Subject: Folding table football game for the home range

Hello,

We sell games for family homes, and customers keep telling us that they want table football but have no room to leave one standing. We would like you to design a folding foosball table of about 4 ft: eight rods, eleven figures a side, for two to four players from about eight years old. We expect to sell 20,000 a year. It should leave the factory at no more than €60, so that it can sell at about €150.

Put away, it has to stand by itself against a wall, in a space no more than 450 mm deep, 1,850 mm high and 1,200 mm wide, with nothing taken off it but the ball. It must not fall when tilted 5 degrees in any direction. One adult should set it up without tools and never lift more than 100 N. The table should weigh under 25 kg.

In play, the rim should be 700 to 900 mm above the floor, the field at least 900 x 500 mm, and the cabinet no longer than 1,350 mm. People lean on these tables: allow for 300 N on any corner, and 100 N down on a handle however far its rod is pulled out. A handle must not come off under a 200 N pull.

Two complaints about such games should not come back to us. The ball should not come to rest where no figure can reach it, and a goal should stay a goal, with the ball picked up from outside the field. Players also want to keep count of goals on the table.

It will live in dry, heated rooms.

Regards,
Purchasing, games and leisure

## Design

**Standing on end without falling**

The storage space decides the layout. A field 500 mm wide cannot lie flat in 450 mm of depth, so the cabinet has to be turned upright. On its long side it would rest on the rod ends, so it stands on end, and one person must get it there without lifting over 100 N.

My first idea is one pair of feet with the cabinet turning about its middle. At the limits that gives feet 450 mm long under a 1,210 mm cabinet. A 300 N lean at the end acts 380 mm outside the foot, 114 N·m, while 25 kg holds it down with only 55 N·m. It tips. Four legs folding flat under the cabinet play well, but to fold them someone must lift one end and then the other, and half of 25 kg is 123 N.

So I use two unlike pairs. Two L-shaped legs stay on the floor and carry the cabinet on pivots 365 mm from the halfway line. Two straight legs, pivoted 333 mm the other side of it, swing out for play. The person carries only the free end, 970 mm from the L pivot: 20 kg x 9.81 x 365 / 970 is about 74 N.

The foot of the L runs 195 mm forward and 214 mm back of the pivot, 409 mm in all. Stored, its toe reaches 83 mm in front of the cabinet's open face, the side to which the table falls most easily. I put the centre of mass about 170 mm behind the toe's tip and 960 mm up, which gives about 10 degrees.

All legs rake 14 degrees. In play the straight ones land 31 mm inside the cabinet's end, so a lean there has almost no lever.

**Locking the legs**

A spring latch would be quicker, but needs its own pieces and leaves play. Four star knobs on M8 studs clamp leg and side together and need no tools. The lower two move between two nuts in each L leg, one for each position. The upper two wait in the sides and screw into the straight legs once these are down. Each leg has a round nose of 22.2 mm radius that turns 0.8 mm under the field, and a back corner that meets the field just as the lock holes line up, so nobody hunts for the hole.

Legs are 15 mm MDF, 85 mm wide. With 350 N (the lean and a quarter of the weight) on the outer edge of a straight foot, 241 mm from the pivot, the moment is 84 N·m. Across the pivot and lock holes that is about 6 MPa, comfortable for MDF, of which EN 622-5 asks at least 20 MPa in bending at this thickness. The side panel is the harder question. If the stud, 50 mm from the pivot, took everything, it would push with 1.7 kN on a bush 11 mm across and 8 mm long: 19 MPa. MDF can crush at that. Clamping and the corner on the field share this, but I cannot say how much, and the pivot's bush is pushed back nearly as hard, so the side needs a steel plate round the pivot and lock holes, not in the model yet, unless a sum and a test show that it can do without.

**Eight rows in 1,044 mm**

The field is 1,044 x 586 mm between its walls, and eight rows divide it at 130.5 mm. With a 32 mm ball, rods 65 mm above the field and feet reaching 62 mm, a foot touches a ball whose centre is up to √(78² − 49²) = 61 mm along the field from the rod. Two neighbours cover 122 mm, which leaves a strip about 9 mm wide between rows. Longer feet alone would hit the field. Closing the strips with that ball needs rods 10 mm higher with feet 10 mm longer, or a field some 70 mm shorter, and either way figures of neighbouring rows could strike each other.

So the ball is 36 mm, the rods lie 67 mm above the field and the feet reach 64 mm. The reach is √(82² − 49²) = 65.7 mm, just over half of 130.5, and facing feet still pass 2.5 mm apart, and the end walls by half that. The sides stay 135 mm high, with 7 mm of board above each bearing's hole.

Along the side walls, 15 mm bumpers would stop the outer feet 24 mm short and cut the reach to about 64 mm. The bumpers are therefore 10 mm long: the feet come within 19 mm, and the reach there is √(81.8² − 49²) = 65.5 mm. With so little to spare, a trial table must show that every ball is reached and that no foot strikes when a rod bows.

Corners are worse, because the single keeper cannot get there. Each has a moulded ramp with two 5 degree slopes, one rolling the ball to the backs and one to the keeper. The ramp ends 108 mm from the middle; the keeper plays balls out to 120 mm.

The five-figure rows have the least travel, 106 mm. With feet 22 mm wide at 105 mm spacing, neighbours still overlap.

**Rods**

Telescopic rods would not poke out on the far side, but they double the tubes and add a sliding fit. The €60 decides for one-piece rods. The longest, with handle and cap, is 1,083 mm and fits the 1,200 mm space when slid until both ends stand out equally. A soft cap covers the far end.

With the longest rod fully out, 100 N at the middle of the handle acts 393 mm from the bearing. The weakest section is the first figure's screw hole just inside: 37 N·m on about 103 mm³ is 360 MPa. Cold-drawn C45 tube, 12.7 mm with a 2 mm wall, yields at around 500 MPa. The edge of the hole sees two to three times the 360 MPa: one load only yields the steel there, but repeated ones could crack it. That life must be worked out, and a tube of larger diameter used if it falls short, since a thicker wall lowers the stress only a little. A 1 mm wall would see about 555 MPa. Solid bar would add 3.7 kg. The tube is chromed.

Keepers use the three-figure rod, with stop sleeves in the outer places, so eight rods need three drillings. Red and blue figures share one mould. The rods run in acetal bearings with 0.4 mm of play, and rubber bumpers take the end of each stroke.

Handles are tapped onto the dry rod, without screw or glue. Six inner webs are 0.8 mm tight on it. In TPE of Shore 90 A I estimate 265 N of grip after the material has relaxed; a 70 A grade would keep only about 70 N.

**Ball in, ball out**

The ball enters through a 39 mm ring in either side and leaves through a goal 160 mm wide and 48 mm high. Behind it a moulded catcher has a scooped vane that turns a shot downward, and a floor sloping 3 degrees to a pickup hole in the end board. The hole sits low, below the line of shots. Off a bare vane I estimate that one goal in twenty bounces out, so the vane is lined with 4 mm of soft self-adhesive foam rubber. The catcher is ABS, since the adhesive would not hold on PP. The vane's lower edge is 12 mm off the end board, which leaves 40 mm between foam and front wall for the ball to drop through. A slider on a ticked rail at each end keeps the score.

**Boards and joints**

At 20,000 a year, flat boards routed from MDF sheet and painted are the cheap way to make the cabinet and legs. Sides are 12 mm, so a 5 mm groove for the 6 mm field leaves 7 mm. Small repeated pieces justify injection moulds.

Screws into MDF edges would split them. Each end is therefore a glued box of goal board, end board and top, with two plywood cleats inside. M6 bolts pass through the sides into T-nuts in the cleats. Two pine braces tie the sides under the field and stiffen it. Plywood panels join the legs into frames. Fasteners, nylon leg bushes, foam pads and balls are bought.

**Putting it together**

1. Press bearings and bushes into the sides; snap in the serving rings.
2. Drive the T-nuts into the cleats, then glue the end boxes; stick the foam into the catchers, then fit them and the score rails.
3. Set both boxes on one side, slide in the field with its ramps, add the braces, then bolt boxes and braces.
4. Enter the eight loaded rods, pass the second side over them and bolt it. Then tap on handles and caps.
5. Hang the two leg frames and fit the knobs.

**Against the brief**

- Storage space: met, 409 deep, 1,676 high, 1,083 mm wide with each rod slid until both ends stand out about equally, or 1,190 mm with the rows centred, since the two teams' handles are on opposite sides.
- Tilt of 5 degrees: about 10 estimated; to be tested.
- One adult, no tools, 100 N: met, about 74 N.
- Mass: met, 20 kg.
- Rim, field, length: met, 818 mm, 1,044 x 586 mm, 1,210 mm.
- 300 N on a corner: not shown. The side panels need the steel plates named above, unless a sum and a test show that they can do without.
- 100 N on a handle: the rod takes a single load by the sum above, but its life under repeated ones isn't shown; bearings and side to be tested.
- 200 N pull on a handle: to be tested.
- Ball always in reach: to be tested. Half the row spacing is 65.25 mm, and by the sums above the feet reach 65.7 mm, or 65.5 mm along the side walls.
- Goals stay in: still counted as missed. One in twenty is my estimate for the bare vane, and I cannot say how many the foam still lets out. Before release it must be tested with hard shots, and the foam changed if need be, until none comes back. Pickup from outside: met, by a hole 130 x 56 mm for the 36 mm ball.
- Eight rods, eleven figures a side, scoring: met.
- €60: not costed. Routed MDF, one-piece rods, three drillings and the shared figure mould serve it, but all pieces must be priced before release.
- Dry, heated rooms: met, ordinary MDF is made for dry use.
- Players from eight: open. For them it is a toy, so EN 71 has still to be checked, above all finger traps at the legs and whether a soft cap is enough on rods that stand out up to 318 mm on the far side.

One more weak spot: the feet clear the field by 3 mm as drawn, and by about 2.7 mm once rod and figure settle in their play.

design.py (build123d, millimetres) builds the pieces and their assembly, and ends with product, the parts list, where each made piece names the folder of its shop programs. Its other words: bodies: what moves as one, the first standing still; joins: how the copies of a body hold; joints: a tree, each at 0 in the pose drawn; after: joints that move first; holds_by: the pair that keeps a setting, or hand, or load; lifted: off the floor for this move; stops: copies that meet at the end of a range; order: each copy with the way it comes from, and how far; show: about six seconds of the product at work; comes_out: pulls right out; carries: the load of its use; yearly: how many are made in a year; spec: the ratings, loads, sizes and flows of such a product; turn: leaves its place by turning. Part 1 of 2:

FILE: design.py
"""Folding 4 ft foosball table, stored on end."""
from math import acos, atan2, cos, degrees, hypot, radians, sin, tan

from build123d import *


# Cabinet. "Down" runs from the sides' top edge, "along" from the halfway line toward the straight legs.
LENGTH, WIDTH, DEPTH, BOARD = 1210, 610, 135, 12
INSIDE = WIDTH - 2 * BOARD
FIELD_DOWN, FIELD_T, FIELD_PLAY = 83, 6, 0.5
FIELD_UNDER = FIELD_DOWN + FIELD_T
GROOVE_W, SIDE_GROOVE, GOAL_GROOVE = 6.6, 5, 3
GROOVE_DOWN = FIELD_UNDER - GROOVE_W / 2
BRACE_ALONG, BRACE_SCREW_DOWN = 176, 97
BRACE_W, BRACE_T, BRACE_BORE_L, DOWEL_D, DOWEL_L, DOWEL_IN = 24, 22, 30, 8, 16, 22
RAMP_W, RAMP_H, RAMP_TOE, RAMP_GAP, RAMP_RIB, RAMP_BOSS, RAMP_SCREW = 184, 17, 0.8, 1, 1.2, 6, (24, 54)
SERVE_DOWN, SERVE_BORE, SERVE_HOLE, SERVE_FLANGE = 31, 39, 43, 51

# End boxes
BOX_ALONG, BOX_W, BOX_DOWN, CORNER_BOLTS = 562, 80, 10, (32, 110)
GOAL_T, CLEAT_T, REBATE, BOX_BOTTOM = 9, 15, 2, 128
WALL_DOWN = BOX_DOWN + BOARD - REBATE
WALL_H, WALL_MID = BOX_BOTTOM - WALL_DOWN, (BOX_BOTTOM + WALL_DOWN) / 2
ROOM_W = BOX_W - BOARD - GOAL_T
CLEAT_W, ROOM_OFF = ROOM_W + 2 * REBATE, (GOAL_T - BOARD) / 2
FIELD_L = 2 * (BOX_ALONG - BOX_W / 2 + GOAL_GROOVE - FIELD_PLAY)
FIELD_W = INSIDE + 2 * (SIDE_GROOVE - FIELD_PLAY)
GOAL_W, GOAL_H, GOAL_R, GOAL_DOWN = 160, 62, 7, 66
PICKUP_W, PICKUP_H, PICKUP_DOWN = 130, 56, 106  # below the line of shots; the scored ball lies against its sill
APRON_W, APRON_R, TUB_BOTTOM = 210, 20, 160
TUB_W, TUB_D, TUB_R, TUB_TOP, TUB_SLOPE = 168, 58, 35, 30, 3
TUB_SCREWS, EAR, EAR_DOWN = 188, 16, 136  # below the goal board, where a driver reaches them
VANE = [(TUB_TOP, 43), (58, 22), (84, 12)]  # its face, as (down, off the end board)
VANE_PAD = [(38, 37), (58, 22), (84, 12), (85.4, 15.7), (60, 25.5), (40.4, 40.2)]  # 4 mm of foam on that face
VANE_PAD_W = 140
BALL = 36

# Legs, each about its pivot
PIVOT_DOWN, PIVOT_HEIGHT, L_PIVOT, STRAIGHT_PIVOT = 112, 706, -365, 333
LEG_T, LEG_NOSE, LEG_BACK, RAKE = 15, 22.2, 65, 14
SPACER_BORE, SPACER_HOLE, SPACER_L, SPACER_FLANGE, SPACER_T = 8.3, 11, 8, 20, 1.5
LEG_PLAY = 0.5  # beside each spacer; the legs spring that far when the knobs are tightened
LEG_Y, LEG_TOP = INSIDE / 2 - SPACER_T - LEG_PLAY, PIVOT_DOWN - FIELD_UNDER
LOCK_R, STORE_R, STORE_ANGLE = 50, 54, 8
PLAY_LOCK = (LOCK_R, 0)
STORE_LOCK = (STORE_R * sin(radians(STORE_ANGLE)), -STORE_R * cos(radians(STORE_ANGLE)))
UPPER_LOCK = (STRAIGHT_PIVOT + LOCK_R, PIVOT_DOWN)
LOWER_LOCK = (L_PIVOT + STORE_LOCK[1], PIVOT_DOWN + STORE_LOCK[0])
LEG_HOLES = [LOWER_LOCK, (L_PIVOT, PIVOT_DOWN), (L_PIVOT + LOCK_R, PIVOT_DOWN), (STRAIGHT_PIVOT, PIVOT_DOWN), UPPER_LOCK]
TOE = -195
TOE_H, TOE_PAD, TOE_R, THROAT_R, FOOT_SLOPE = 84, 74, 45, 160, 10
HEEL, HEEL_PAD, ARCH_RUN = 214, 62, 220
CROSS_L, CROSS_W, CROSS_SCREWS = 2 * (LEG_Y - LEG_T), 74, 58
FOOT_CROSS, L_CROSS_DROP, STRAIGHT_CROSS_DROP = (-61, 55 - PIVOT_HEIGHT), 337, 389

# Rods: 1/2 in cold-drawn tube. A row is (team, players, its slide and turn as stored), from the top down.
ROD_D, ROD_PITCH, ROD_DOWN = 12.7, 130.5, 16
ROD_WALL, ROD_HOLE, ROD_CHAMFER = 2, 3.2, 0.8
ROWS = [("Red", 1, -20, -2), ("Red", 2, 80, 61), ("Blue", 3, 85, 27), ("Red", 5, 45, 70),
        ("Blue", 5, 45, 54), ("Red", 3, 0, 12), ("Blue", 2, 75, 28), ("Blue", 1, 85, 79)]
ROD_ALONG = [(3.5 - k) * ROD_PITCH for k in range(len(ROWS))]
SPACING = {2: 256, 3: 172, 5: 105}
HANDLE_CLEAR, CAP_CLEAR = 65, 26
BEARING_BORE, BEARING_HOLE, BEARING_FLANGE = 13.1, 18, 31
FLANGE_T, COLLAR_T, LIP_T, BARB, LEAD_IN, SLIT_W, SLIT_L = 2.5, 4, 1.7, 0.5, 1, 2, 12
BARB_PLAY, NECK_PLAY, LATCH_PLAY, SEAT_TIGHT, KEY_D, KEY_L = 0.25, 0.15, 0.5, 0.08, 4, 4
HUB_D, HUB_L, HUB_BORE, BOSS_D, BOSS_L = 20, 30, 12.9, 10, 16
HEAD_SEAT, HEAD_SEAT_D, NUT_SEAT, NUT_POCKET = 9.5, 6.5, 10.5, 5.7
BUMPER_D, BUMPER_L, THRUST_T = 24, 10, 2.5
GRIP_BORE, BUMPER_BORE, GRIP_RING, MOUTH_D, MOUTH_L = ROD_D - 0.8, ROD_D - 0.3, 0.3, 13.5, 2
HANDLE_ROOM, HANDLE_WEBS, WEB_T, HANDLE_DRAFT = 20.5, 6, 2.2, 0.6
HANDLE_L, HANDLE_D, HANDLE_GUARD, HANDLE_NECK, HANDLE_BORE_L, HANDLE_RIBS = 90, 28, 32, 22, 84, 12
NOTCHES, NOTCH_PITCH, NOTCH_R, NOTCH_DEPTH = 10, 5.5, 1.5, 0.4
GUARD_T, CAP_L, CAP_D, CAP_BORE_L = 3, 22, 17, 19

# Player: Z up, facing +X. Trunk sections are (height, half thickness, half width).
TRUNK = [(-22, 8, 11.5), (-15, 8.5, 11.5), (-8, 8, 11.5), (0, 7.5, 12), (8, 8, 13), (15, 10, 14), (21, 9.5, 13.5), (25, 7, 10.5), (28, 5, 6)]
HEAD = [(0.5, 34.5, 8), (-0.5, 37, 9), (8, 34, 1.5)]  # face, hair and nose: (x, z, radius)
HEM, NECK_R, SKIN = (-23.5, 1, 7), 4.5, 2.8
FOOT_Z, FOOT_W, FOOT_H, FOOT_T, SHIN_Y = -64, 22, 14, 9, 5
SHIN = [(FOOT_Z + FOOT_H - 1, 4.3, 3.8), (TRUNK[0][0] + 1, 7, 4.4)]
# Cored pockets in the back: (y, z, width, height)
POCKETS = [(3.3, 36.5, 5, 10), (0, 27, 5, 14), (5.5, 16.5, 9, 13), (4.8, -15, 7.5, 10), (5, -36, 3.4, 24), (5, -57, 7.5, 8)]

# Scorer and star knob
RAIL_L, RAIL_W, RAIL_H, RAIL_LIFT, POST_D, POST_H = 140, 16, 10, 3, 18, 12.5
RAIL_SCREWS, TICKS, TICK_PITCH = RAIL_L - POST_D, 11, 9
SLIDER_L, SLIDER_WALL, SLIDER_FOOT, WINDOW_L = 14, 1.5, 1, 7
SLIDER_PLAY, PINCH, PAD_H, KEEL_T = 0.2, 0.25, 1.5, 1.4
KNOB_D, KNOB_ROOT, KNOB_H, KNOB_SKIRT, KNOB_LOBES, KNOB_HUB, STUD_SEAT = 48, 42, 21, 9, 8, 21, 4

WALL, DRAFT, WASHER_T = 2, 1, 1.6
M8_CLEAR, M6_CLEAR, M8_TEE, M6_TEE, TEE_T = 8.5, 6.6, 10, 7.5, 1.3
PANEL_CLEAR, PANEL_PILOT, PILOT_L = 4.5, 3, 28
SMALL_CLEAR, SMALL_PILOT, SMALL_PILOT_L, RAMP_PILOT, RAMP_PILOT_L = 3.2, 2, 8.5, 2.3, 10
BARB_Z = BOARD + LIP_T + LATCH_PLAY
ON_FLOOR = (Align.CENTER, Align.CENTER, Align.MIN)
BOTH = (-1, 1)


def leg_edge(offset, drop):
    """The point, so far below the pivot, of a raked line that passes the pivot at this offset."""
    return offset + drop * tan(radians(RAKE)), -drop


LEG_FRONT = -LEG_NOSE / cos(radians(RAKE))
LEG_MID = (LEG_FRONT + LEG_BACK) / 2
# The top rises from the nose to a corner that meets the field just as the lock holes line up.
TOP_BACK, TOP_FRONT = leg_edge(LEG_BACK, -LEG_TOP), leg_edge(LEG_FRONT, (LEG_TOP - LEG_NOSE) / 2 - LEG_NOSE)
L_CROSSES = [Pos(FOOT_CROSS), Pos(leg_edge(LEG_MID, L_CROSS_DROP)) * Rot(Z=RAKE - 90)]
STRAIGHT_CROSSES = [Pos(leg_edge(LEG_MID, STRAIGHT_CROSS_DROP)) * Rot(Z=RAKE - 90)]
# Stored, the straight legs hang against the upper brace, so many degrees past their standing rake.
REST = (FIELD_UNDER + BRACE_T - PIVOT_DOWN, BRACE_ALONG + BRACE_W / 2 - STRAIGHT_PIVOT)
HANG = RAKE - degrees(atan2(REST[1], REST[0]) + acos(-LEG_NOSE / hypot(*REST)))


def cross_screws(crosses):
    return [at * Pos(s * CROSS_SCREWS / 2, 0) for at in crosses for s in BOTH]


def side_holes(hand):
    """The holes of a side panel by diameter, each as (along, down); hand is 1 near, -1 far."""
    holes = {
        PANEL_CLEAR: [(s * BRACE_ALONG, BRACE_SCREW_DOWN) for s in BOTH],
        M6_CLEAR: [(s * BOX_ALONG, down) for s in BOTH for down in CORNER_BOLTS],
        SPACER_HOLE: LEG_HOLES,
        KEY_D: [(along, ROD_DOWN + BEARING_HOLE / 2) for along in ROD_ALONG],
        BEARING_HOLE: [(along, ROD_DOWN) for along in ROD_ALONG],
        SERVE_HOLE: [(0, SERVE_DOWN)],
    }
    return {d: [(hand * along, down) for along, down in spots] for d, spots in holes.items()}


def stations(places):
    return [(k - (places - 1) / 2) * SPACING[places] for k in range(places)]


def row_end(places):
    return stations(places)[-1] + HUB_L / 2


def reach(places):
    """Half the stroke: until a bumper meets the bearing."""
    return INSIDE / 2 - FLANGE_T - THRUST_T - BUMPER_L - row_end(places)


def rod_ends(places):
    out = WIDTH / 2 + reach(places)
    return -out - HANDLE_CLEAR - HANDLE_BORE_L, out + CAP_CLEAR + CAP_BORE_L


# Boards


def make_side(hand):
    with BuildPart() as side:
        with BuildSketch():
            Rectangle(LENGTH, DEPTH, align=(Align.CENTER, Align.MIN))
            for d, spots in side_holes(hand).items():
                with Locations(spots):
                    Circle(d / 2, mode=Mode.SUBTRACT)
        extrude(amount=BOARD)
        with BuildSketch(Plane.XY.offset(BOARD)), Locations((0, GROOVE_DOWN)):
            SlotCenterToCenter(FIELD_L + 2 * FIELD_PLAY, GROOVE_W)
        extrude(amount=-SIDE_GROOVE, mode=Mode.SUBTRACT)
    return side.part


def make_near_side():
    return make_side(1)


def make_far_side():
    return make_side(-1)


# Each ramp stands on the field with its peak in the corner.
RAMP_CORNERS = [Pos(u * (BOX_ALONG - BOX_W / 2 - RAMP_GAP), v * (INSIDE / 2 - RAMP_GAP)) * Rot(Z=90 * k)
                for k, (u, v) in enumerate(((-1, -1), (1, -1), (1, 1), (-1, 1)))]
RAMP_SCREWS = [RAMP_SCREW, RAMP_SCREW[::-1]]
FIELD_HOLES = [(corner * Pos(at)).position for corner in RAMP_CORNERS for at in RAMP_SCREWS]


def make_field():
    with BuildPart() as field:
        Box(FIELD_L, FIELD_W, FIELD_T)
        with Locations(FIELD_HOLES):
            Hole(SMALL_CLEAR / 2)  # for the ramps' screws
    return field.part


def box_wall(thickness):
    """A wall of an end box, inner face up, rebated for the cleats."""
    with BuildPart() as wall:
        with Locations((0, WALL_MID)):
            Box(INSIDE, WALL_H, thickness, align=ON_FLOOR)
        with Locations([(s * (INSIDE - CLEAT_T) / 2, WALL_MID, thickness - REBATE) for s in BOTH]):
            Box(CLEAT_T, WALL_H, REBATE, align=ON_FLOOR, mode=Mode.SUBTRACT)
    return wall.part


def make_goal_board():
    with BuildPart() as board:
        add(box_wall(GOAL_T))
        with BuildSketch(), Locations((0, GOAL_DOWN)):
            RectangleRounded(GOAL_W, GOAL_H, GOAL_R)
        extrude(amount=GOAL_T, mode=Mode.SUBTRACT)
        with Locations((0, GROOVE_DOWN)):
            Box(INSIDE, GROOVE_W, GOAL_GROOVE, align=ON_FLOOR, mode=Mode.SUBTRACT)
    return board.part


def make_end_board():
    with BuildPart() as board:
        add(box_wall(BOARD))
        with BuildSketch(), Locations((0, BOX_BOTTOM)):
            RectangleRounded(APRON_W, 2 * (TUB_BOTTOM - BOX_BOTTOM), APRON_R)
        extrude(amount=BOARD)
        fillet([board.edges().filter_by(Axis.Z).sort_by_distance((s * APRON_W / 2, BOX_BOTTOM, 0))[0] for s in BOTH], APRON_R / 2)
        with BuildSketch(), Locations((0, PICKUP_DOWN)):
            SlotOverall(PICKUP_W, PICKUP_H)
        extrude(amount=BOARD, mode=Mode.SUBTRACT)
        with Locations([(s * TUB_SCREWS / 2, EAR_DOWN, BOARD) for s in BOTH]):
            Hole(SMALL_PILOT / 2, SMALL_PILOT_L)
    return board.part


def make_end_top():
    """Underside up; a rebate all round takes the walls and cleats."""
    with BuildPart() as top:
        Box(INSIDE, BOX_W, BOARD - REBATE, align=ON_FLOOR)
        with Locations((0, ROOM_OFF)):
            Box(INSIDE - 2 * CLEAT_T, ROOM_W, BOARD, align=ON_FLOOR)
        with GridLocations(RAIL_SCREWS, 0, 2, 1):
            Hole(SMALL_PILOT / 2)
    return top.part


def make_cleat():
    with BuildPart() as cleat:
        with Locations((WALL_MID, ROOM_OFF)):
            Box(WALL_H, CLEAT_W, CLEAT_T)
        with Locations([(down, 0) for down in CORNER_BOLTS]):
            Hole(M6_TEE / 2)
    return cleat.part


def batten(width, thickness, length, bores, d, depth):
    """A rail along Z, bored for screws at both ends."""
    with BuildPart() as rail:
        Box(width, thickness, length)
        for s in BOTH:
            with Locations([(x, y, s * (length - depth) / 2) for x, y in bores]):
                Cylinder(d / 2, depth, mode=Mode.SUBTRACT)
    return rail.part


BRACE_BORES = [(0, FIELD_UNDER + BRACE_T / 2 - BRACE_SCREW_DOWN)]
DOWEL_Y = INSIDE / 2 - DOWEL_IN
CROSS_PILOTS = [(s * CROSS_SCREWS / 2, 0) for s in BOTH]


def make_brace():
    """Ties the sides together by a screw and cross dowel at each end."""
    with BuildPart() as brace:
        add(batten(BRACE_W, BRACE_T, INSIDE, BRACE_BORES, PANEL_CLEAR, BRACE_BORE_L))
        with Locations([Pos(Z=s * DOWEL_Y) * Rot(X=90) for s in BOTH]):
            Hole(DOWEL_D / 2)
    return brace.part


def make_cross_panel():
    """Plywood, since screws would split the ends of MDF."""
    return batten(CROSS_W, LEG_T, CROSS_L, CROSS_PILOTS, PANEL_PILOT, PILOT_L)


def leg(outline, locks, crosses):
    """A leg board; its nose is round about the pivot so that it turns under the field."""
    with BuildPart() as board:
        with BuildSketch() as face:
            add(outline)
            fillet(face.vertices().sort_by_distance((*TOP_FRONT, 0))[0], LEG_NOSE)
            Circle(M8_CLEAR / 2, mode=Mode.SUBTRACT)
            with Locations(locks):
                Circle(M8_TEE / 2, mode=Mode.SUBTRACT)
            with Locations(cross_screws(crosses)):
                Circle(PANEL_CLEAR / 2, mode=Mode.SUBTRACT)
        extrude(amount=LEG_T)
    return board.part


def make_straight_leg():
    with BuildSketch() as outline:
        Polygon(TOP_FRONT, leg_edge(LEG_FRONT, PIVOT_HEIGHT), leg_edge(LEG_BACK, PIVOT_HEIGHT), TOP_BACK, align=None)
    return leg(outline.sketch, [PLAY_LOCK], STRAIGHT_CROSSES)


def make_l_leg():
    floor, slope, rake = -PIVOT_HEIGHT, tan(radians(FOOT_SLOPE)), tan(radians(RAKE))
    toe, arch = (TOE, floor + TOE_H), (TOE + TOE_PAD + ARCH_RUN, floor + ARCH_RUN * slope)
    throat = leg_edge(LEG_FRONT, (-toe[1] - (LEG_FRONT - TOE) * slope) / (1 + rake * slope))
    with BuildSketch() as outline:
        with BuildLine():
            Polyline((HEEL - HEEL_PAD, floor), (HEEL, floor), leg_edge(LEG_BACK, (HEEL - LEG_BACK) / rake),
                     TOP_BACK, TOP_FRONT, throat, toe, (TOE, floor), (TOE + TOE_PAD, floor), arch)
            TangentArc(arch, (HEEL - HEEL_PAD, floor), tangent=(1, slope))
        make_face()
        for corner, radius in ((throat, THROAT_R), (toe, TOE_R)):
            fillet(outline.vertices().sort_by_distance((*corner, 0))[0], radius)
    return leg(outline.sketch, [PLAY_LOCK, STORE_LOCK], L_CROSSES)


# Rods and what they carry


def make_rod(places):
    """Along Y, the handle's end toward -Y. A keeper's rod is a three-place rod."""
    start, end = rod_ends(places)
    with BuildPart() as rod:
        with BuildSketch(Plane.ZX.offset(start)):
            Circle(ROD_D / 2)
            Circle(ROD_D / 2 - ROD_WALL, mode=Mode.SUBTRACT)
        extrude(amount=end - start)
        chamfer(rod.edges().filter_by(GeomType.CIRCLE).group_by(SortBy.RADIUS)[-1], ROD_CHAMFER)
        with Locations([Pos(0, y) * Rot(Y=90) for y in stations(places)]):
            Hole(ROD_HOLE / 2)
    return rod.part


def make_two_place_rod():
    return make_rod(2)


def make_three_place_rod():
    return make_rod(3)


def make_five_place_rod():
    return make_rod(5)


def turned(*points):
    """A solid of revolution about Z through (radius, height) points."""
    with BuildPart() as solid:
        with BuildSketch(Plane.XZ):
            Polygon(*points, align=None)
        revolve(axis=Axis.Z)
    return solid.part


def lean(height, angle=DRAFT):
    return height * tan(radians(angle))


def half_bore(s):
    return Rot(X=-90 * s) * turned((0, 0), (HUB_BORE / 2, 0), (HUB_BORE / 2 + lean(HUB_L / 2, 0.6), HUB_L / 2), (0, HUB_L / 2))


def with_hub(figure=None):
    """The hub on the rod: the screw enters at the front, crosses the rod and runs into a lock nut sunk in the boss behind."""
    with BuildPart() as hub:
        Cylinder(HUB_D / 2, HUB_L, rotation=(90, 0, 0))
        if figure:
            add(figure)
        with BuildSketch(Plane.YZ):
            Circle(BOSS_D / 2 + lean(BOSS_L))
        extrude(amount=-BOSS_L, taper=DRAFT)
        add([half_bore(s) for s in BOTH], mode=Mode.SUBTRACT)
        Cylinder(ROD_HOLE / 2, 2 * BOSS_L, rotation=(0, 90, 0), mode=Mode.SUBTRACT)
        with BuildSketch(Plane.YZ.offset(HEAD_SEAT)):
            Circle(HEAD_SEAT_D / 2)
        extrude(amount=WALL, mode=Mode.SUBTRACT)
        with BuildSketch(Plane.YZ.offset(-BOSS_L)):
            RegularPolygon(NUT_POCKET / 2 + lean(BOSS_L - NUT_SEAT), 6, major_radius=False)
        extrude(amount=BOSS_L - NUT_SEAT, taper=DRAFT, mode=Mode.SUBTRACT)
    return hub.part


def make_stop_sleeve():
    return with_hub()


def make_player():
    with BuildPart() as figure:
        for z, thick, wide in TRUNK:
            with BuildSketch(Plane.XY.offset(z)):
                Ellipse(thick, wide)
        loft()
        for z, thick, wide in (TRUNK[0], HEM):
            with BuildSketch(Plane.XY.offset(z)):
                Ellipse(thick, wide)
        loft()
        for x, z, r in HEAD:
            with Locations((x, 0, z)):
                Sphere(r, rotation=(0, 90, 0))
        with Locations((0, 0, TRUNK[-2][0])):
            Cylinder(NECK_R, 2 * NECK_R, align=ON_FLOOR)
        for s in BOTH:
            for z, thick, wide in SHIN:
                with BuildSketch(Plane.XY.offset(z)), Locations((0, s * SHIN_Y)):
                    Ellipse(thick, wide)
            loft()
        with BuildSketch(Plane.YZ), Locations((0, FOOT_Z + FOOT_H / 2)):
            RectangleRounded(FOOT_W, FOOT_H, 2)
        extrude(amount=FOOT_T / 2, both=True, taper=3 * DRAFT)
    with BuildPart() as pockets:
        for y, z, width, height in POCKETS:
            with BuildSketch(Plane.YZ.offset(-HUB_D / 2 - 1)), Locations([(side, z) for side in {y, -y}]):
                RectangleRounded(width, height, 1.2)
            extrude(amount=HUB_D, taper=DRAFT)
        add(Pos(X=-SKIN) * figure.part, mode=Mode.INTERSECT)
    return with_hub(figure.part - pockets.part)


def rod_bore(d, length):
    """A tight bore whose flared mouth leads the rod in."""
    return turned((0, 0), (MOUTH_D / 2, 0), (d / 2, MOUTH_L), (d / 2, length), (0, length))


def make_bumper():
    crest, rib = BUMPER_D / 2, BUMPER_L / 3
    ribs = [(crest - dip, (k + at) * rib) for k in range(3) for dip, at in ((1.5, 0), (0, 0.3), (0, 0.7))]
    with BuildPart() as bumper:
        add(turned((0, 0), *ribs, (crest - 1.5, BUMPER_L), (0, BUMPER_L)))
        add(rod_bore(BUMPER_BORE, BUMPER_L), mode=Mode.SUBTRACT)
    return bumper.part

def handle_room():
    """The handle's hollow; the webs that stand in it grip the rod."""
    with BuildPart() as room:
        Cone(HANDLE_ROOM / 2, HANDLE_ROOM / 2 - lean(HANDLE_BORE_L, HANDLE_DRAFT), HANDLE_BORE_L, align=ON_FLOOR)
        with BuildSketch(Plane.YZ):
            Trapezoid(WEB_T + 2 * lean(HANDLE_BORE_L, HANDLE_DRAFT), HANDLE_BORE_L, 90 + HANDLE_DRAFT, align=(Align.CENTER, Align.MIN))
        web = extrude(amount=HANDLE_ROOM, mode=Mode.PRIVATE)
        with PolarLocations(0, HANDLE_WEBS):
            add(web, mode=Mode.SUBTRACT)
        add(rod_bore(GRIP_BORE, HANDLE_BORE_L))
    return room.part

def make_handle():
    r, guard, rib, dome = HANDLE_D / 2, HANDLE_GUARD / 2, 1.2, 8

    def grip(inside, radius, top):
        with BuildSketch(Plane.XZ, mode=Mode.PRIVATE) as section:
            Polygon((inside, HANDLE_NECK), (radius, HANDLE_NECK), (radius - lean(top - HANDLE_NECK, HANDLE_DRAFT), top), (inside, top), align=None)
            fillet(section.vertices().group_by(Axis.Y)[-1].sort_by(Axis.X)[-1], dome - r + radius)
        return section.sketch

    with BuildPart() as handle:
        add(turned((0, 0), (guard, 0), (guard, GUARD_T), (r - 2, 6), (r - 2, 12), (r, HANDLE_NECK), (0, HANDLE_NECK)))
        revolve(grip(2, r - rib, HANDLE_L - rib), Axis.Z)
        # Lengthwise ribs, notched across, meet in a star.
        with BuildSketch(Plane.XZ, mode=Mode.PRIVATE) as notched:
            add(Plane.XZ.to_local_coords(grip(4.5, r, HANDLE_L)))
            rises = [(k + 1) * NOTCH_PITCH for k in range(NOTCHES)]
            with Locations([(r - lean(z, HANDLE_DRAFT) + NOTCH_R - NOTCH_DEPTH, HANDLE_NECK + z) for z in rises]):
                Circle(NOTCH_R, mode=Mode.SUBTRACT)
        one_rib = revolve(notched.sketch, Axis.Z, 180 / HANDLE_RIBS, mode=Mode.PRIVATE)
        with PolarLocations(0, HANDLE_RIBS):
            add(one_rib)
        add(handle_room(), mode=Mode.SUBTRACT)
    return handle.part


def make_end_cap():
    with BuildPart() as cap:
        Cone(CAP_D / 2, CAP_D / 2 - lean(CAP_L), CAP_L, align=ON_FLOOR)
        fillet(cap.edges().sort_by(Axis.Z)[-1], 4)
        add(rod_bore(GRIP_BORE, CAP_BORE_L), mode=Mode.SUBTRACT)
        with Locations([(0, 0, k * CAP_BORE_L / 3) for k in (1, 2)]):
            Torus(GRIP_BORE / 2 + GRIP_RING, 2 * GRIP_RING)  # rings that grip the rod
    return cap.part


# Mouldings on the cabinet

BEARING = (BEARING_BORE, BEARING_HOLE, BEARING_FLANGE, SEAT_TIGHT)
SERVING_RING = (SERVE_BORE, SERVE_HOLE, SERVE_FLANGE, -BARB_PLAY)


def bush_body(bore, hole, flange, tight):
    """A flange on the wall's inner face (z = 0), a seat so much larger than the hole, and a barb. The bore is narrowest at the flange."""
    seat, r, tip = (hole + tight) / 2, hole / 2 - BARB_PLAY, BOARD + COLLAR_T
    neck = r - BARB - NECK_PLAY
    return turned((bore / 2, LEAD_IN - FLANGE_T), (bore / 2 + LEAD_IN, -FLANGE_T), (flange / 2 - 1, -FLANGE_T), (flange / 2, -1.5),
                  (flange / 2, 0), (seat, 0), (seat, BOARD - 3), (neck, BOARD), (neck, BARB_Z), (r, BARB_Z), (r, BARB_Z + 0.3),
                  (neck, tip), (bore / 2 + lean(tip + FLANGE_T, DRAFT / 2), tip))


def bush(bore, hole, flange, tight, fingers):
    """Slit into fingers, whose barbs snap behind the collar."""
    with BuildPart() as part:
        add(bush_body(bore, hole, flange, tight))
        with BuildSketch(Plane.XY.offset(BOARD + COLLAR_T)), PolarLocations(hole / 2, fingers, 180 / fingers):
            Rectangle(4 * WALL, SLIT_W)
        extrude(amount=-SLIT_L, taper=DRAFT, mode=Mode.SUBTRACT)
    return part.part


def collar(hole, flange):
    r = hole / 2 - BARB_PLAY - BARB
    return turned((r + BARB, 0), (flange / 2, 0), (flange / 2, 1.5), (flange / 2 - 1.5, COLLAR_T),
                  (r + 1, COLLAR_T), (r + 1, LIP_T), (r, LIP_T), (r, LEAD_IN))


def bearing_key():  # lies in a notch of the hole and keeps the bearing from turning
    with BuildPart() as key, Locations((BEARING_HOLE / 2, 0)):
        Cylinder(KEY_D / 2 - 0.1, KEY_L, align=ON_FLOOR)
    return key.part


def make_bearing():
    with BuildPart() as bearing:
        add([bush(*BEARING, 4), bearing_key()])
    return bearing.part


def make_bearing_collar():
    return collar(BEARING_HOLE, BEARING_FLANGE)


def make_serving_ring():
    return bush(*SERVING_RING, 8)


def make_serving_collar():
    return collar(SERVE_HOLE, SERVE_FLANGE)


def tub_body(inset, depth):
    """The catcher's outside, or so far inside it: Y down, Z from the end board toward the goal."""
    with BuildPart() as body:
        for z in (0, depth):
            top, bottom = TUB_TOP + inset + lean(z), TUB_BOTTOM - inset - lean(z, TUB_SLOPE)
            with BuildSketch(Plane.XY.offset(z)) as rim:
                with Locations((0, (top + bottom) / 2)):
                    Rectangle(TUB_W - 2 * (inset + lean(z)), bottom - top)
                fillet(rim.vertices().group_by(Axis.Y)[0], GOAL_R + WALL - inset)
                fillet(rim.vertices().group_by(Axis.Y)[-1], TUB_R - inset)
        loft(ruled=True)
    return body.part


def before_vane(back, down):
    """All that lies on the goal's side of the vane's face, or so far behind it; its underside runs to this depth at the goal."""
    face = [(y, z - back) for y, z in VANE]
    with BuildPart() as space:
        with BuildSketch(Plane.YZ):
            Polygon(*face, (down, TUB_D), (TUB_TOP, TUB_D), align=None)
        extrude(amount=TUB_W, both=True)
    return space.part


def tub_room(inset):
    return tub_body(inset, TUB_D - WALL) - before_vane(inset, VANE[-1][0] + lean(TUB_D))


def make_catcher():
    """A tub on the end board. Behind the goal a scooped vane turns shots down; the floor rolls the ball to the pickup hole."""
    with BuildPart() as mouth:
        with BuildSketch(Plane.XY.offset(TUB_D)), Locations((0, GOAL_DOWN)):
            RectangleRounded(GOAL_W + WALL, GOAL_H + WALL, GOAL_R)
        extrude(amount=-TUB_D, taper=DRAFT / 2)
        add(before_vane(0, TUB_BOTTOM), mode=Mode.INTERSECT)
    with BuildPart() as tub:
        add(tub_body(0, TUB_D))
        with BuildSketch(), Locations((0, EAR_DOWN)):
            SlotCenterToCenter(TUB_SCREWS, EAR)
        extrude(amount=WALL)
        add([tub_room(WALL), mouth.part], mode=Mode.SUBTRACT)
        with Locations((0, EAR_DOWN)), GridLocations(TUB_SCREWS, 0, 2, 1):
            Hole(SMALL_CLEAR / 2)
    return tub.part


def make_corner_ramp():
    """A ribbed shell with two slopes: one rolls the ball out to the backs, the other to the keeper."""
    def roof(lower):
        with BuildSketch(Plane.XZ, mode=Mode.PRIVATE) as slope:
            Polygon((0, -BOARD), (RAMP_W, -BOARD), (RAMP_W, RAMP_TOE - lower), (0, RAMP_H - lower), align=None)
        wedge = extrude(slope.sketch, RAMP_W, (0, 1, 0), mode=Mode.PRIVATE)
        return wedge & Pos(RAMP_W, 0) * Rot(Z=90) * wedge

    with BuildPart() as hollow:
        with BuildSketch(), Locations((WALL, WALL)):
            Rectangle(RAMP_W, RAMP_W, align=Align.MIN)
        extrude(amount=RAMP_H, taper=DRAFT)
        with BuildSketch():
            for x, y, turn in ((*RAMP_SCREWS[0], 0), (*RAMP_SCREWS[1], 90)):
                with Locations((x, y)):
                    Rectangle(2 * RAMP_W, RAMP_RIB, rotation=turn)
                    Circle(RAMP_BOSS / 2)
        extrude(amount=RAMP_H, taper=-DRAFT / 2, mode=Mode.SUBTRACT)
        add(roof(WALL), mode=Mode.INTERSECT)
    with BuildPart() as ramp:
        with BuildSketch():
            Rectangle(RAMP_W, RAMP_W, align=Align.MIN)
        extrude(amount=RAMP_H, taper=DRAFT)
        add(roof(0), mode=Mode.INTERSECT)
        add(hollow.part, mode=Mode.SUBTRACT)
        with Locations(RAMP_SCREWS):
            Cylinder(RAMP_PILOT / 2, RAMP_PILOT_L, align=ON_FLOOR, mode=Mode.SUBTRACT)
    return ramp.part


def make_score_rail():
    posts = GridLocations(RAIL_SCREWS, 0, 2, 1).locations
    with BuildPart() as rail:
        with BuildSketch(Plane.XY.offset(RAIL_LIFT)):
            Rectangle(RAIL_SCREWS, RAIL_W)
        extrude(amount=RAIL_H - RAIL_LIFT, taper=DRAFT / 2)
        with BuildSketch(Plane.XY.offset(RAIL_LIFT)):
            Rectangle(RAIL_SCREWS, RAIL_W - 2 * WALL)
            with Locations(posts):
                Circle(POST_D / 2 + 0.1, mode=Mode.SUBTRACT)
        extrude(amount=RAIL_H - RAIL_LIFT - WALL, taper=DRAFT, mode=Mode.SUBTRACT)
        with BuildSketch(Plane.XY.offset(RAIL_H - WALL)):
            Rectangle(RAIL_SCREWS, KEEL_T)
        extrude(amount=WALL - RAIL_H, taper=DRAFT)  # a keel that rests on the board
        with Locations(posts):
            add(turned((0, 0), (POST_D / 2 - 0.2, 0), (POST_D / 2, RAIL_LIFT), (POST_D / 2 - 0.2, POST_H - 1),
                       (POST_D / 2 - 1, POST_H), (0, POST_H)))
            add(turned((0, WALL), (POST_D / 2 - 3.2, WALL), (POST_D / 2 - 3, POST_H), (0, POST_H)), mode=Mode.SUBTRACT)
            Hole(SMALL_CLEAR / 2)
        with Locations((0, 0, RAIL_H)), GridLocations(TICK_PITCH, 0, TICKS, 1):
            Box(1.2, RAIL_W / 2, 1, mode=Mode.SUBTRACT)
    return rail.part


def make_score_slider():
    """A springy saddle; two pads pinch the rail and their barbs hook under it, below the window that shows the tick."""
    inner, pad, foot = RAIL_W / 2 + SLIDER_PLAY, RAIL_W / 2 - PINCH, SLIDER_FOOT
    under, hook = RAIL_H + SLIDER_PLAY, RAIL_LIFT - SLIDER_PLAY
    with BuildPart() as slider:
        with BuildSketch(Plane.XY.offset(foot)):
            Rectangle(SLIDER_L, 2 * (inner + SLIDER_WALL))
        extrude(amount=under + SLIDER_WALL - foot, taper=DRAFT / 2)
        with BuildSketch(Plane.XY.offset(foot)):
            Rectangle(2 * SLIDER_L, 2 * inner)
        extrude(amount=under - foot, taper=DRAFT / 2, mode=Mode.SUBTRACT)
        with Locations((0, 0, under)):
            Box(WINDOW_L, 2 * (inner - lean(under - foot, DRAFT / 2)), SLIDER_WALL, align=ON_FLOOR, mode=Mode.SUBTRACT)
        with BuildSketch(Plane.YZ) as barbs:
            Polygon((inner + 0.2, foot), (inner + 0.2, RAIL_LIFT + PAD_H), (pad, RAIL_LIFT + PAD_H), (pad, hook),
                    (pad - BARB, hook), (pad - BARB, hook - 0.3), (inner, foot), align=None)
            mirror(barbs.sketch_local, Plane.YZ)
        extrude(amount=WINDOW_L / 2 - 0.5, both=True)
    return slider.part


def make_knob():
    """Moulded over the head of an M8 hexagon bolt."""
    hub, rim, step = KNOB_HUB / 2, KNOB_D / 2 + 1, 360 / KNOB_LOBES
    spoke = lambda d, angle: Vector(d / 2, 0).rotate(Axis.Z, angle)

    def star(inset, *profile):
        with BuildPart() as body:
            for z, less in ((KNOB_SKIRT, 2 * inset), (KNOB_H, 2 * inset + 0.6)):
                with BuildSketch(Plane.XY.offset(z)):
                    with BuildLine():
                        for a in (k * step for k in range(KNOB_LOBES)):
                            Line(spoke(KNOB_D - less, a - 3), spoke(KNOB_D - less, a + 3))
                            ThreePointArc(spoke(KNOB_D - less, a + 3), spoke(KNOB_ROOT - less, a + step / 2), spoke(KNOB_D - less, a + step - 3))
                    make_face()
            loft(ruled=True)
            add(turned(*profile), mode=Mode.INTERSECT)
        return body.part

    with BuildPart() as knob:
        add(star(0, (0, 0), (rim, 0), (rim, KNOB_H - 6), (19, KNOB_H - 1), (16, KNOB_H), (13, KNOB_H), (9, KNOB_H - 8), (0, KNOB_H - 8)))
        add(star(2.8, (hub, KNOB_SKIRT), (rim, KNOB_SKIRT), (17.5, KNOB_H - 3.5), (14.5, KNOB_H - 3.5)), mode=Mode.SUBTRACT)
        Cone(hub - 1, hub, KNOB_SKIRT, align=ON_FLOOR)
        add(Pos(Z=STUD_SEAT) * make_stud(), mode=Mode.SUBTRACT)
    return knob.part


# Bought parts


def ring(bore, outside, thickness):
    return turned((bore / 2, 0), (outside / 2, 0), (outside / 2, thickness), (bore / 2, thickness))


def screw(d, length, head, height, key=0, pointed=False):
    """A button-head socket screw for that key, or else a pan-head screw with a cross recess."""
    point, tip = (0.8 * d, 0.1 * d) if pointed else (0.1 * d, 0.4 * d)
    crown = [(head / 2, 0.15 * height), (0.45 * head, 0.4 * height), (0.35 * head, 0.75 * height), (0.24 * head, height)] if key \
        else [(head / 2, 0.58 * height), (0.33 * head, height)]
    with BuildPart() as part:
        add(turned((0, -length), (tip, -length), (d / 2, point - length), (d / 2, 0), (head / 2, 0), *crown, (0, height)))
        with BuildSketch(Plane.XY.offset(height)):
            if key:
                RegularPolygon(key / 2, 6, major_radius=False)
            else:
                Rectangle(head / 2, d / 5)
                Rectangle(d / 5, head / 2)
        extrude(amount=-0.6 * height, mode=Mode.SUBTRACT)
    return part.part


def make_cross_dowel():
    with BuildPart() as dowel:
        Cylinder(DOWEL_D / 2 - 0.05, DOWEL_L, rotation=(0, 90, 0))
        Hole(2)
        with Locations((DOWEL_L / 2, 0)):
            Box(3, 1.2, DOWEL_D, mode=Mode.SUBTRACT)
    return dowel.part


def make_vane_pad():
    """Soft foam, stuck on the catcher's vane and bent to its scoop."""
    with BuildPart() as pad:
        with BuildSketch(Plane.YZ):
            Polygon(*VANE_PAD, align=None)
        extrude(amount=VANE_PAD_W / 2, both=True)
    return pad.part


def make_spacer_bush():
    bore, r, flange = SPACER_BORE / 2, SPACER_HOLE / 2 + 0.02, SPACER_FLANGE / 2
    return turned((bore, -SPACER_T), (flange - 1, -SPACER_T), (flange, -0.5), (flange, 0), (r, 0), (r, SPACER_L), (bore, SPACER_L))


def make_stud():
    with BuildPart() as bolt:
        with BuildSketch():
            RegularPolygon(6.5, 6, major_radius=False)
        extrude(amount=5.3)
        with BuildSketch():
            Circle(4)
        extrude(amount=-35)
    return bolt.part


def lock_nut(d, flats, hexagon, height):
    with BuildPart() as nut:
        with BuildSketch():
            RegularPolygon(flats / 2, 6, major_radius=False)
        extrude(amount=hexagon)
        with Locations((0, 0, hexagon)):
            Cone(0.47 * flats, 0.4 * flats, height - hexagon, align=ON_FLOOR)
        Hole(d / 2)
    return nut.part


def tee_nut(d, hole, flange, length):
    # Flange on z = 0, barrel driven into the wood below; the ribs or prongs that keep it from turning are left off
    r = hole / 2 + 0.02
    return turned((d / 2, -length), (r, -length), (r, 0), (flange / 2, 0), (flange / 2, TEE_T), (d / 2, TEE_T))


# Places

MIDDLE = PIVOT_HEIGHT - L_PIVOT


def facing(origin, z_dir, x_dir=(1, 0, 0)):
    return Plane(origin, x_dir, z_dir).location


def on_side(s, along, down, out=0):
    """On the outer face of the near (-1) or far (1) side, Z outward."""
    return facing((down, s * (WIDTH / 2 + out), MIDDLE + along), (0, s, 0))


def on_leg(frame, s, spot, out):
    """On a leg of a frame, so far out from its inner face, Z outward."""
    return frame * spot * facing((0, 0, -s * (CROSS_L / 2 + out)), (0, 0, -s))


L_FRAME = facing((PIVOT_DOWN, 0, MIDDLE + L_PIVOT), (0, -1, 0))
STRAIGHT_FRAME = facing((PIVOT_DOWN, 0, MIDDLE + STRAIGHT_PIVOT), (0, -1, 0)) * Rot(Z=-HANG)
FRAMES = [(L_FRAME, L_CROSSES), (STRAIGHT_FRAME, STRAIGHT_CROSSES)]
# Every knob draws its leg against the side by a nut in the leg; the L legs have one for each position
LOCK_NUTS = [on_leg(frame, s, Pos(at), 0) for frame, at in ((L_FRAME, PLAY_LOCK), (L_FRAME, STORE_LOCK), (STRAIGHT_FRAME, PLAY_LOCK)) for s in BOTH]
FIELD = facing((FIELD_DOWN, 0, MIDDLE), (-1, 0, 0), (0, 0, 1))
# An end box: X down, Z toward the end of the table; the lower box first.
BOXES = [facing((0, 0, MIDDLE + s * BOX_ALONG), (0, 0, s)) for s in BOTH]
END_BOARDS = [box * facing((0, 0, BOX_W / 2), (0, 0, -1), (0, 1, 0)) for box in BOXES]
TUBS = [board * Pos(Z=BOARD) for board in END_BOARDS]
BALL_Z = TUB_D - WALL - BALL / 2
BALL_AT = TUBS[1] * Pos(0, TUB_BOTTOM - WALL - lean(BALL_Z, TUB_SLOPE) - BALL / 2 / cos(radians(TUB_SLOPE)), BALL_Z)
CLEATS = [box * facing((0, s * (INSIDE - CLEAT_T) / 2, 0), (0, -1, 0)) for box in BOXES for s in BOTH]
RAILS = [box * facing((BOX_DOWN, 0, 0), (-1, 0, 0), (0, 1, 0)) for box in BOXES]
CORNERS = [(s, e * BOX_ALONG, down) for e in BOTH for s in (-e, e) for down in CORNER_BOLTS]
PIVOTS = [(s, along, PIVOT_DOWN) for along in (L_PIVOT, STRAIGHT_PIVOT) for s in BOTH]
KNOBS = [(s, *at) for at in (LOWER_LOCK, UPPER_LOCK) for s in BOTH]
BRACE_ENDS = [(s, e * BRACE_ALONG, BRACE_SCREW_DOWN) for s in BOTH for e in BOTH]
BEARINGS = [(s, along, ROD_DOWN) for s in BOTH for along in ROD_ALONG]
SPIN = [Pos(ROD_DOWN, slide, MIDDLE + along) * Rot(Y=turn) * facing((0, 0, 0), (-1, 0, 0), (0, 0, 1 if team == "Blue" else -1))
        for (team, _, slide, turn), along in zip(ROWS, ROD_ALONG)]
ROD_NAMES = {2: "Two-place rod", 3: "Three-place rod", 5: "Five-place rod"}


def row_pieces(team, players):
    """A rod and all that it carries, as (piece, place on the rod)."""
    places = 3 if players == 1 else players
    start, end = rod_ends(places)
    outward = lambda y: facing((0, y, 0), (0, y, 0))
    return [(ROD_NAMES[places], Pos()),
            *[("Stop sleeve" if players == 1 and y else f"{team} player", Pos(0, y)) for y in stations(places)],
            *[("Player screw", Pos(HEAD_SEAT, y) * Rot(Y=90)) for y in stations(places)],
            *[("Player nut", facing((-NUT_SEAT, y, 0), (-1, 0, 0), (0, 1, 0))) for y in stations(places)],
            *[("Rod washer", outward(s * row_end(places))) for s in BOTH],
            *[("Bumper", outward(s * (row_end(places) + THRUST_T))) for s in BOTH],
            ("Handle", outward(start + HANDLE_BORE_L)), ("End cap", outward(end - CAP_BORE_L))]


ON_RODS = [(row, name, SPIN[row] * at) for row, (team, players, *_) in enumerate(ROWS) for name, at in row_pieces(team, players)]


def on_rods(name, piece):
    return [at * piece for _, other, at in ON_RODS if other == name]


def copies(places, piece):
    return [at * piece for at in places]


if __name__ == "__main__":
    player, washer = make_player(), ring(8.7, 19, WASHER_T)
    panel_screw, small_screw = screw(4.2, 38, 8, 3.5, pointed=True), screw(2.9, 9.5, 5.5, 2.4, pointed=True)
    leg_in = (CROSS_L - WIDTH) / 2
    assembly = Compound(children=[
        facing((0, -WIDTH / 2, MIDDLE), (0, 1, 0), (0, 0, 1)) * make_near_side(),  # Near side-1
        facing((0, WIDTH / 2, MIDDLE), (0, -1, 0), (0, 0, -1)) * make_far_side(),  # Far side-1
        FIELD * Pos(Z=-FIELD_T / 2) * make_field(),  # Field-1
        *copies([FIELD * corner for corner in RAMP_CORNERS], make_corner_ramp()),  # Corner ramp
        *copies([facing((FIELD_UNDER + BRACE_T / 2, 0, MIDDLE + s * BRACE_ALONG), (0, -1, 0), (0, 0, 1)) for s in BOTH], make_brace()),  # Brace
        *copies([box * facing((0, 0, -BOX_W / 2), (0, 0, 1), (0, -1, 0)) for box in BOXES], make_goal_board()),  # Goal board
        *copies(END_BOARDS, make_end_board()),  # End board
        *copies([box * facing((BOX_DOWN, 0, 0), (1, 0, 0), (0, 1, 0)) for box in BOXES], make_end_top()),  # End top
        *copies(CLEATS, make_cleat()),  # Cleat
        *copies(TUBS, make_vane_pad()),  # Vane pad
        *copies(TUBS, make_catcher()),  # Catcher
        BALL_AT * Sphere(BALL / 2),  # Ball-1
        *copies(RAILS, make_score_rail()),  # Score rail
        *copies(RAILS, make_score_slider()),  # Score slider
        *copies([on_side(*at, -BOARD) for at in BEARINGS], make_bearing()),  # Bearing
        *copies([on_side(*at) for at in BEARINGS], make_bearing_collar()),  # Bearing collar
        *copies([on_side(s, 0, SERVE_DOWN, -BOARD) for s in BOTH], make_serving_ring()),  # Serving ring
        *copies([on_side(s, 0, SERVE_DOWN) for s in BOTH], make_serving_collar()),  # Serving collar
        *copies([L_FRAME * Pos(Z=z) for z in (CROSS_L / 2, -LEG_Y)], make_l_leg()),  # L leg
        *copies([STRAIGHT_FRAME * Pos(Z=z) for z in (CROSS_L / 2, -LEG_Y)], make_straight_leg()),  # Straight leg
        *copies([frame * at for frame, crosses in FRAMES for at in crosses], make_cross_panel()),  # Cross panel
        *on_rods("Two-place rod", make_two_place_rod()),  # Two-place rod
        *on_rods("Three-place rod", make_three_place_rod()),  # Three-place rod

        *on_rods("Five-place rod", make_five_place_rod()),  # Five-place rod
        *on_rods("Red player", player),  # Red player
        *on_rods("Blue player", player),  # Blue player
        *on_rods("Stop sleeve", make_stop_sleeve()),  # Stop sleeve
        *on_rods("Bumper", make_bumper()),  # Bumper
        *on_rods("Handle", make_handle()),  # Handle
        *on_rods("End cap", make_end_cap()),  # End cap
        *on_rods("Rod washer", ring(13, 24, THRUST_T)),  # Rod washer
        *on_rods("Player screw", screw(3, 25, 5.6, 2.4)),  # Player screw
        *on_rods("Player nut", lock_nut(3, 5.5, 2.4, 4)),  # Player nut
        *copies([on_side(*at, WASHER_T) for at in KNOBS], make_knob()),  # Knob
        *copies([on_side(*at, WASHER_T + STUD_SEAT) for at in KNOBS], make_stud()),  # Knob stud
        *copies([on_side(*at) for at in KNOBS + PIVOTS] + [on_side(*at, leg_in - WASHER_T) for at in PIVOTS], washer),  # Washer

        *copies([on_side(s, *at, -BOARD) for s in BOTH for at in LEG_HOLES], make_spacer_bush()),  # Spacer bush
        *copies([on_side(*at, WASHER_T) for at in PIVOTS], screw(8, 45, 14, 4.4, key=5)),  # Pivot bolt
        *copies([on_side(*at, leg_in - WASHER_T) * Rot(X=180) for at in PIVOTS], lock_nut(8, 13, 6.8, 9.2)),  # Pivot nut
        *copies([at * Rot(X=180) for at in LOCK_NUTS], tee_nut(8, M8_TEE, 20, 10)),  # Lock T-nut
        *copies([on_side(*at) for at in CORNERS], ring(6.4, 18, WASHER_T)),  # Corner washer
        *copies([on_side(*at, WASHER_T) for at in CORNERS], screw(6, 30, 10.5, 3.3, key=4)),  # Corner bolt
        *copies([on_side(*at, -BOARD - CLEAT_T) * Rot(X=180) for at in CORNERS], tee_nut(6, M6_TEE, 19, 8)),  # Corner T-nut
        *copies([on_leg(frame, s, at, LEG_T) for frame, crosses in FRAMES for s in BOTH for at in cross_screws(crosses)], panel_screw),  # Leg screw
        *copies([on_side(*at) for at in BRACE_ENDS], screw(4, 40, 8, 3.1)),  # Brace screw
        *copies([on_side(*at, -BOARD - DOWEL_IN) for at in BRACE_ENDS], make_cross_dowel()),  # Cross dowel
        *copies([FIELD * Pos(at) * Rot(X=180) * Pos(Z=FIELD_T) for at in FIELD_HOLES], screw(2.9, 13, 5.5, 2.4, pointed=True)),  # Ramp screw
        *copies([tub * Pos(s * TUB_SCREWS / 2, EAR_DOWN, WALL) for tub in TUBS for s in BOTH], small_screw),  # Catcher screw
        *copies([rail * Pos(s * RAIL_SCREWS / 2, 0, WALL) for rail in RAILS for s in BOTH], small_screw),  # Rail screw
    ])


def named(piece, *numbers):
    return [f"{piece}-{n}" for n in numbers]


def of_row(row, *pieces):
    """The names of a row's copies: of these pieces, or of all."""
    names = [name for _, name, _ in ON_RODS]
    return [f"{name}-{names[:k + 1].count(name)}" for k, (r, name, _) in enumerate(ON_RODS) if r == row and name in (pieces or names)]


def put(names, way=None, travel=50):
    return {"put": names, "from": list(way), "travel": travel} if way else {"put": names}


def group(name, *steps):
    return {"group": name, "steps": list(steps)}


def side_steps(s):
    panel, n, first = ("Near side-1", 1, 1) if s < 0 else ("Far side-1", 2, 9)
    eight = range(first, first + len(ROWS))
    inner = named("Bearing", *eight) + named("Serving ring", n) + named("Spacer bush", *range(5 * n - 4, 5 * n + 1))
    return [put([panel]), put(inner, (0, -s, 0), 25), put(named("Bearing collar", *eight) + named("Serving collar", n), (0, s, 0), 15)]


def box_steps(n):
    e = BOTH[n - 1]
    cleats = [group(f"cleat {c}", put([f"Cleat-{c}"]), put(named("Corner T-nut", 2 * c - 1, 2 * c), (0, -e * s, 0), 20))
              for c, s in zip((2 * n - 1, 2 * n), BOTH)]
    lined = group(f"catcher {n}", put([f"Catcher-{n}"]), put([f"Vane pad-{n}"], (0, 0, -e)))
    return [*cleats, lined, group(
        f"end box {n}", put([f"End board-{n}"]), *[put(["@" + cleat["group"]], (0, 0, -e), 70) for cleat in cleats],
        put([f"Goal board-{n}"], (0, 0, -e)), put([f"End top-{n}"], (-1, 0, 0)),
        put([f"@catcher {n}"], (1, 0, 0), 140), put(named("Catcher screw", 2 * n - 1, 2 * n), (0, 0, -e), 70), put([f"Score rail-{n}"], (-1, 0, 0)),
        put(named("Rail screw", 2 * n - 1, 2 * n), (-1, 0, 0)), put([f"Score slider-{n}"], (-1, 0, 0)))]


def row_group(row):
    rod, way = of_row(row)[0], SPIN[row].y_axis.direction
    hubs, front = of_row(row, "Red player", "Blue player", "Stop sleeve"), SPIN[row].x_axis.direction
    ends = [put([name], way * s, 450) for piece in ("Rod washer", "Bumper") for name, s in zip(of_row(row, piece), BOTH)]
    return group(f"row {row + 1}", put([rod]), *[put([hub], way, 800) for hub in hubs],
                 put(of_row(row, "Player nut"), -front, 15), put(of_row(row, "Player screw"), front, 30), *ends)


def bolt_steps(s):
    corners = [k + 1 for k, at in enumerate(CORNERS) if at[0] == s]
    return [put(named("Corner washer", *corners), (0, s, 0)), put(named("Cross dowel", 2 + s, 3 + s), (1, 0, 0)),
            put(named("Corner bolt", *corners) + named("Brace screw", 2 + s, 3 + s), (0, s, 0), 60)]


def frame_group(name, piece, crosses, screws, nuts):
    half = len(screws) // 2
    return group(name, put([f"{piece}-1"]), put(named("Cross panel", *crosses), (0, 1, 0)), put(named("Leg screw", *screws[:half]), (0, -1, 0)),
                 put([f"{piece}-2"], (0, 1, 0)), put(named("Leg screw", *screws[half:]), (0, 1, 0)),
                 put(named("Lock T-nut", *nuts[::2]), (0, 1, 0)), put(named("Lock T-nut", *nuts[1::2]), (0, -1, 0)))


def pivot_steps(n):
    out, back = (0, PIVOTS[n - 1][0], 0), (0, -PIVOTS[n - 1][0], 0)
    return [put([f"Washer-{n + 4}"], out), put([f"Pivot bolt-{n}"], out, 60), put([f"Washer-{n + 8}"], back), put([f"Pivot nut-{n}"], back)]


def knob_steps(n):
    out = Vector(0, KNOBS[n - 1][0], 0)
    # Knob and stud come from the mould as one piece
    return [group(f"knob {n}", put([f"Knob stud-{n}"]), put([f"Knob-{n}"], out), put([f"Washer-{n}"], -out)), put([f"@knob {n}"], out)]


def made(name, material, finish, **more):
    return {name: {"folder": name.lower().replace(" ", "_").replace("-", "_"), "material": material, "finish": finish, **more}}


def bought(name, material="mild steel S235", finish="blackened steel", thread=None, **more):
    threads = {"threads": [{"male": False, "d": thread[0], "pitch": thread[1], "from": [0, 0, thread[2]], "to": [0, 0, thread[3]]}]} if thread else {}
    return {"bought": name, "material": material, "finish": finish, **threads, **more}


BLACK, PLASTIC, RED, BLUE = "#2a2a2c paint", "#1c1c1e plastic", "#e0202e plastic", "#1590e0 plastic"
EACH_ROW = range(len(ROWS))
REACH = [reach(3 if players == 1 else players) for _, players, *_ in ROWS]
ROD_RANGE = [(-half - slide, half - slide) for half, (_, _, slide, _) in zip(REACH, ROWS)]
OPEN, SCORE = 90 + HANG, (RAIL_SCREWS - POST_D - SLIDER_L) / 2
UNSCREW, PULL = [11 * 360, 11 * 360, 26 * 360, 26 * 360], 25
BETWEEN_NUTS = (L_FRAME * Pos((Vector(PLAY_LOCK) + Vector(STORE_LOCK)) / 2)).position
UNSCREWED = {f"lock {n}": UNSCREW[n - 1] for n in (1, 2)}
PULLED = {f"carry {n}.slide": PULL for n in (1, 2)}
BACKED_OFF = {f"lock {n}": 15 * 360 for n in (3, 4)}

product = {
    "name": "Folding foosball table",
    "yearly": 20000,
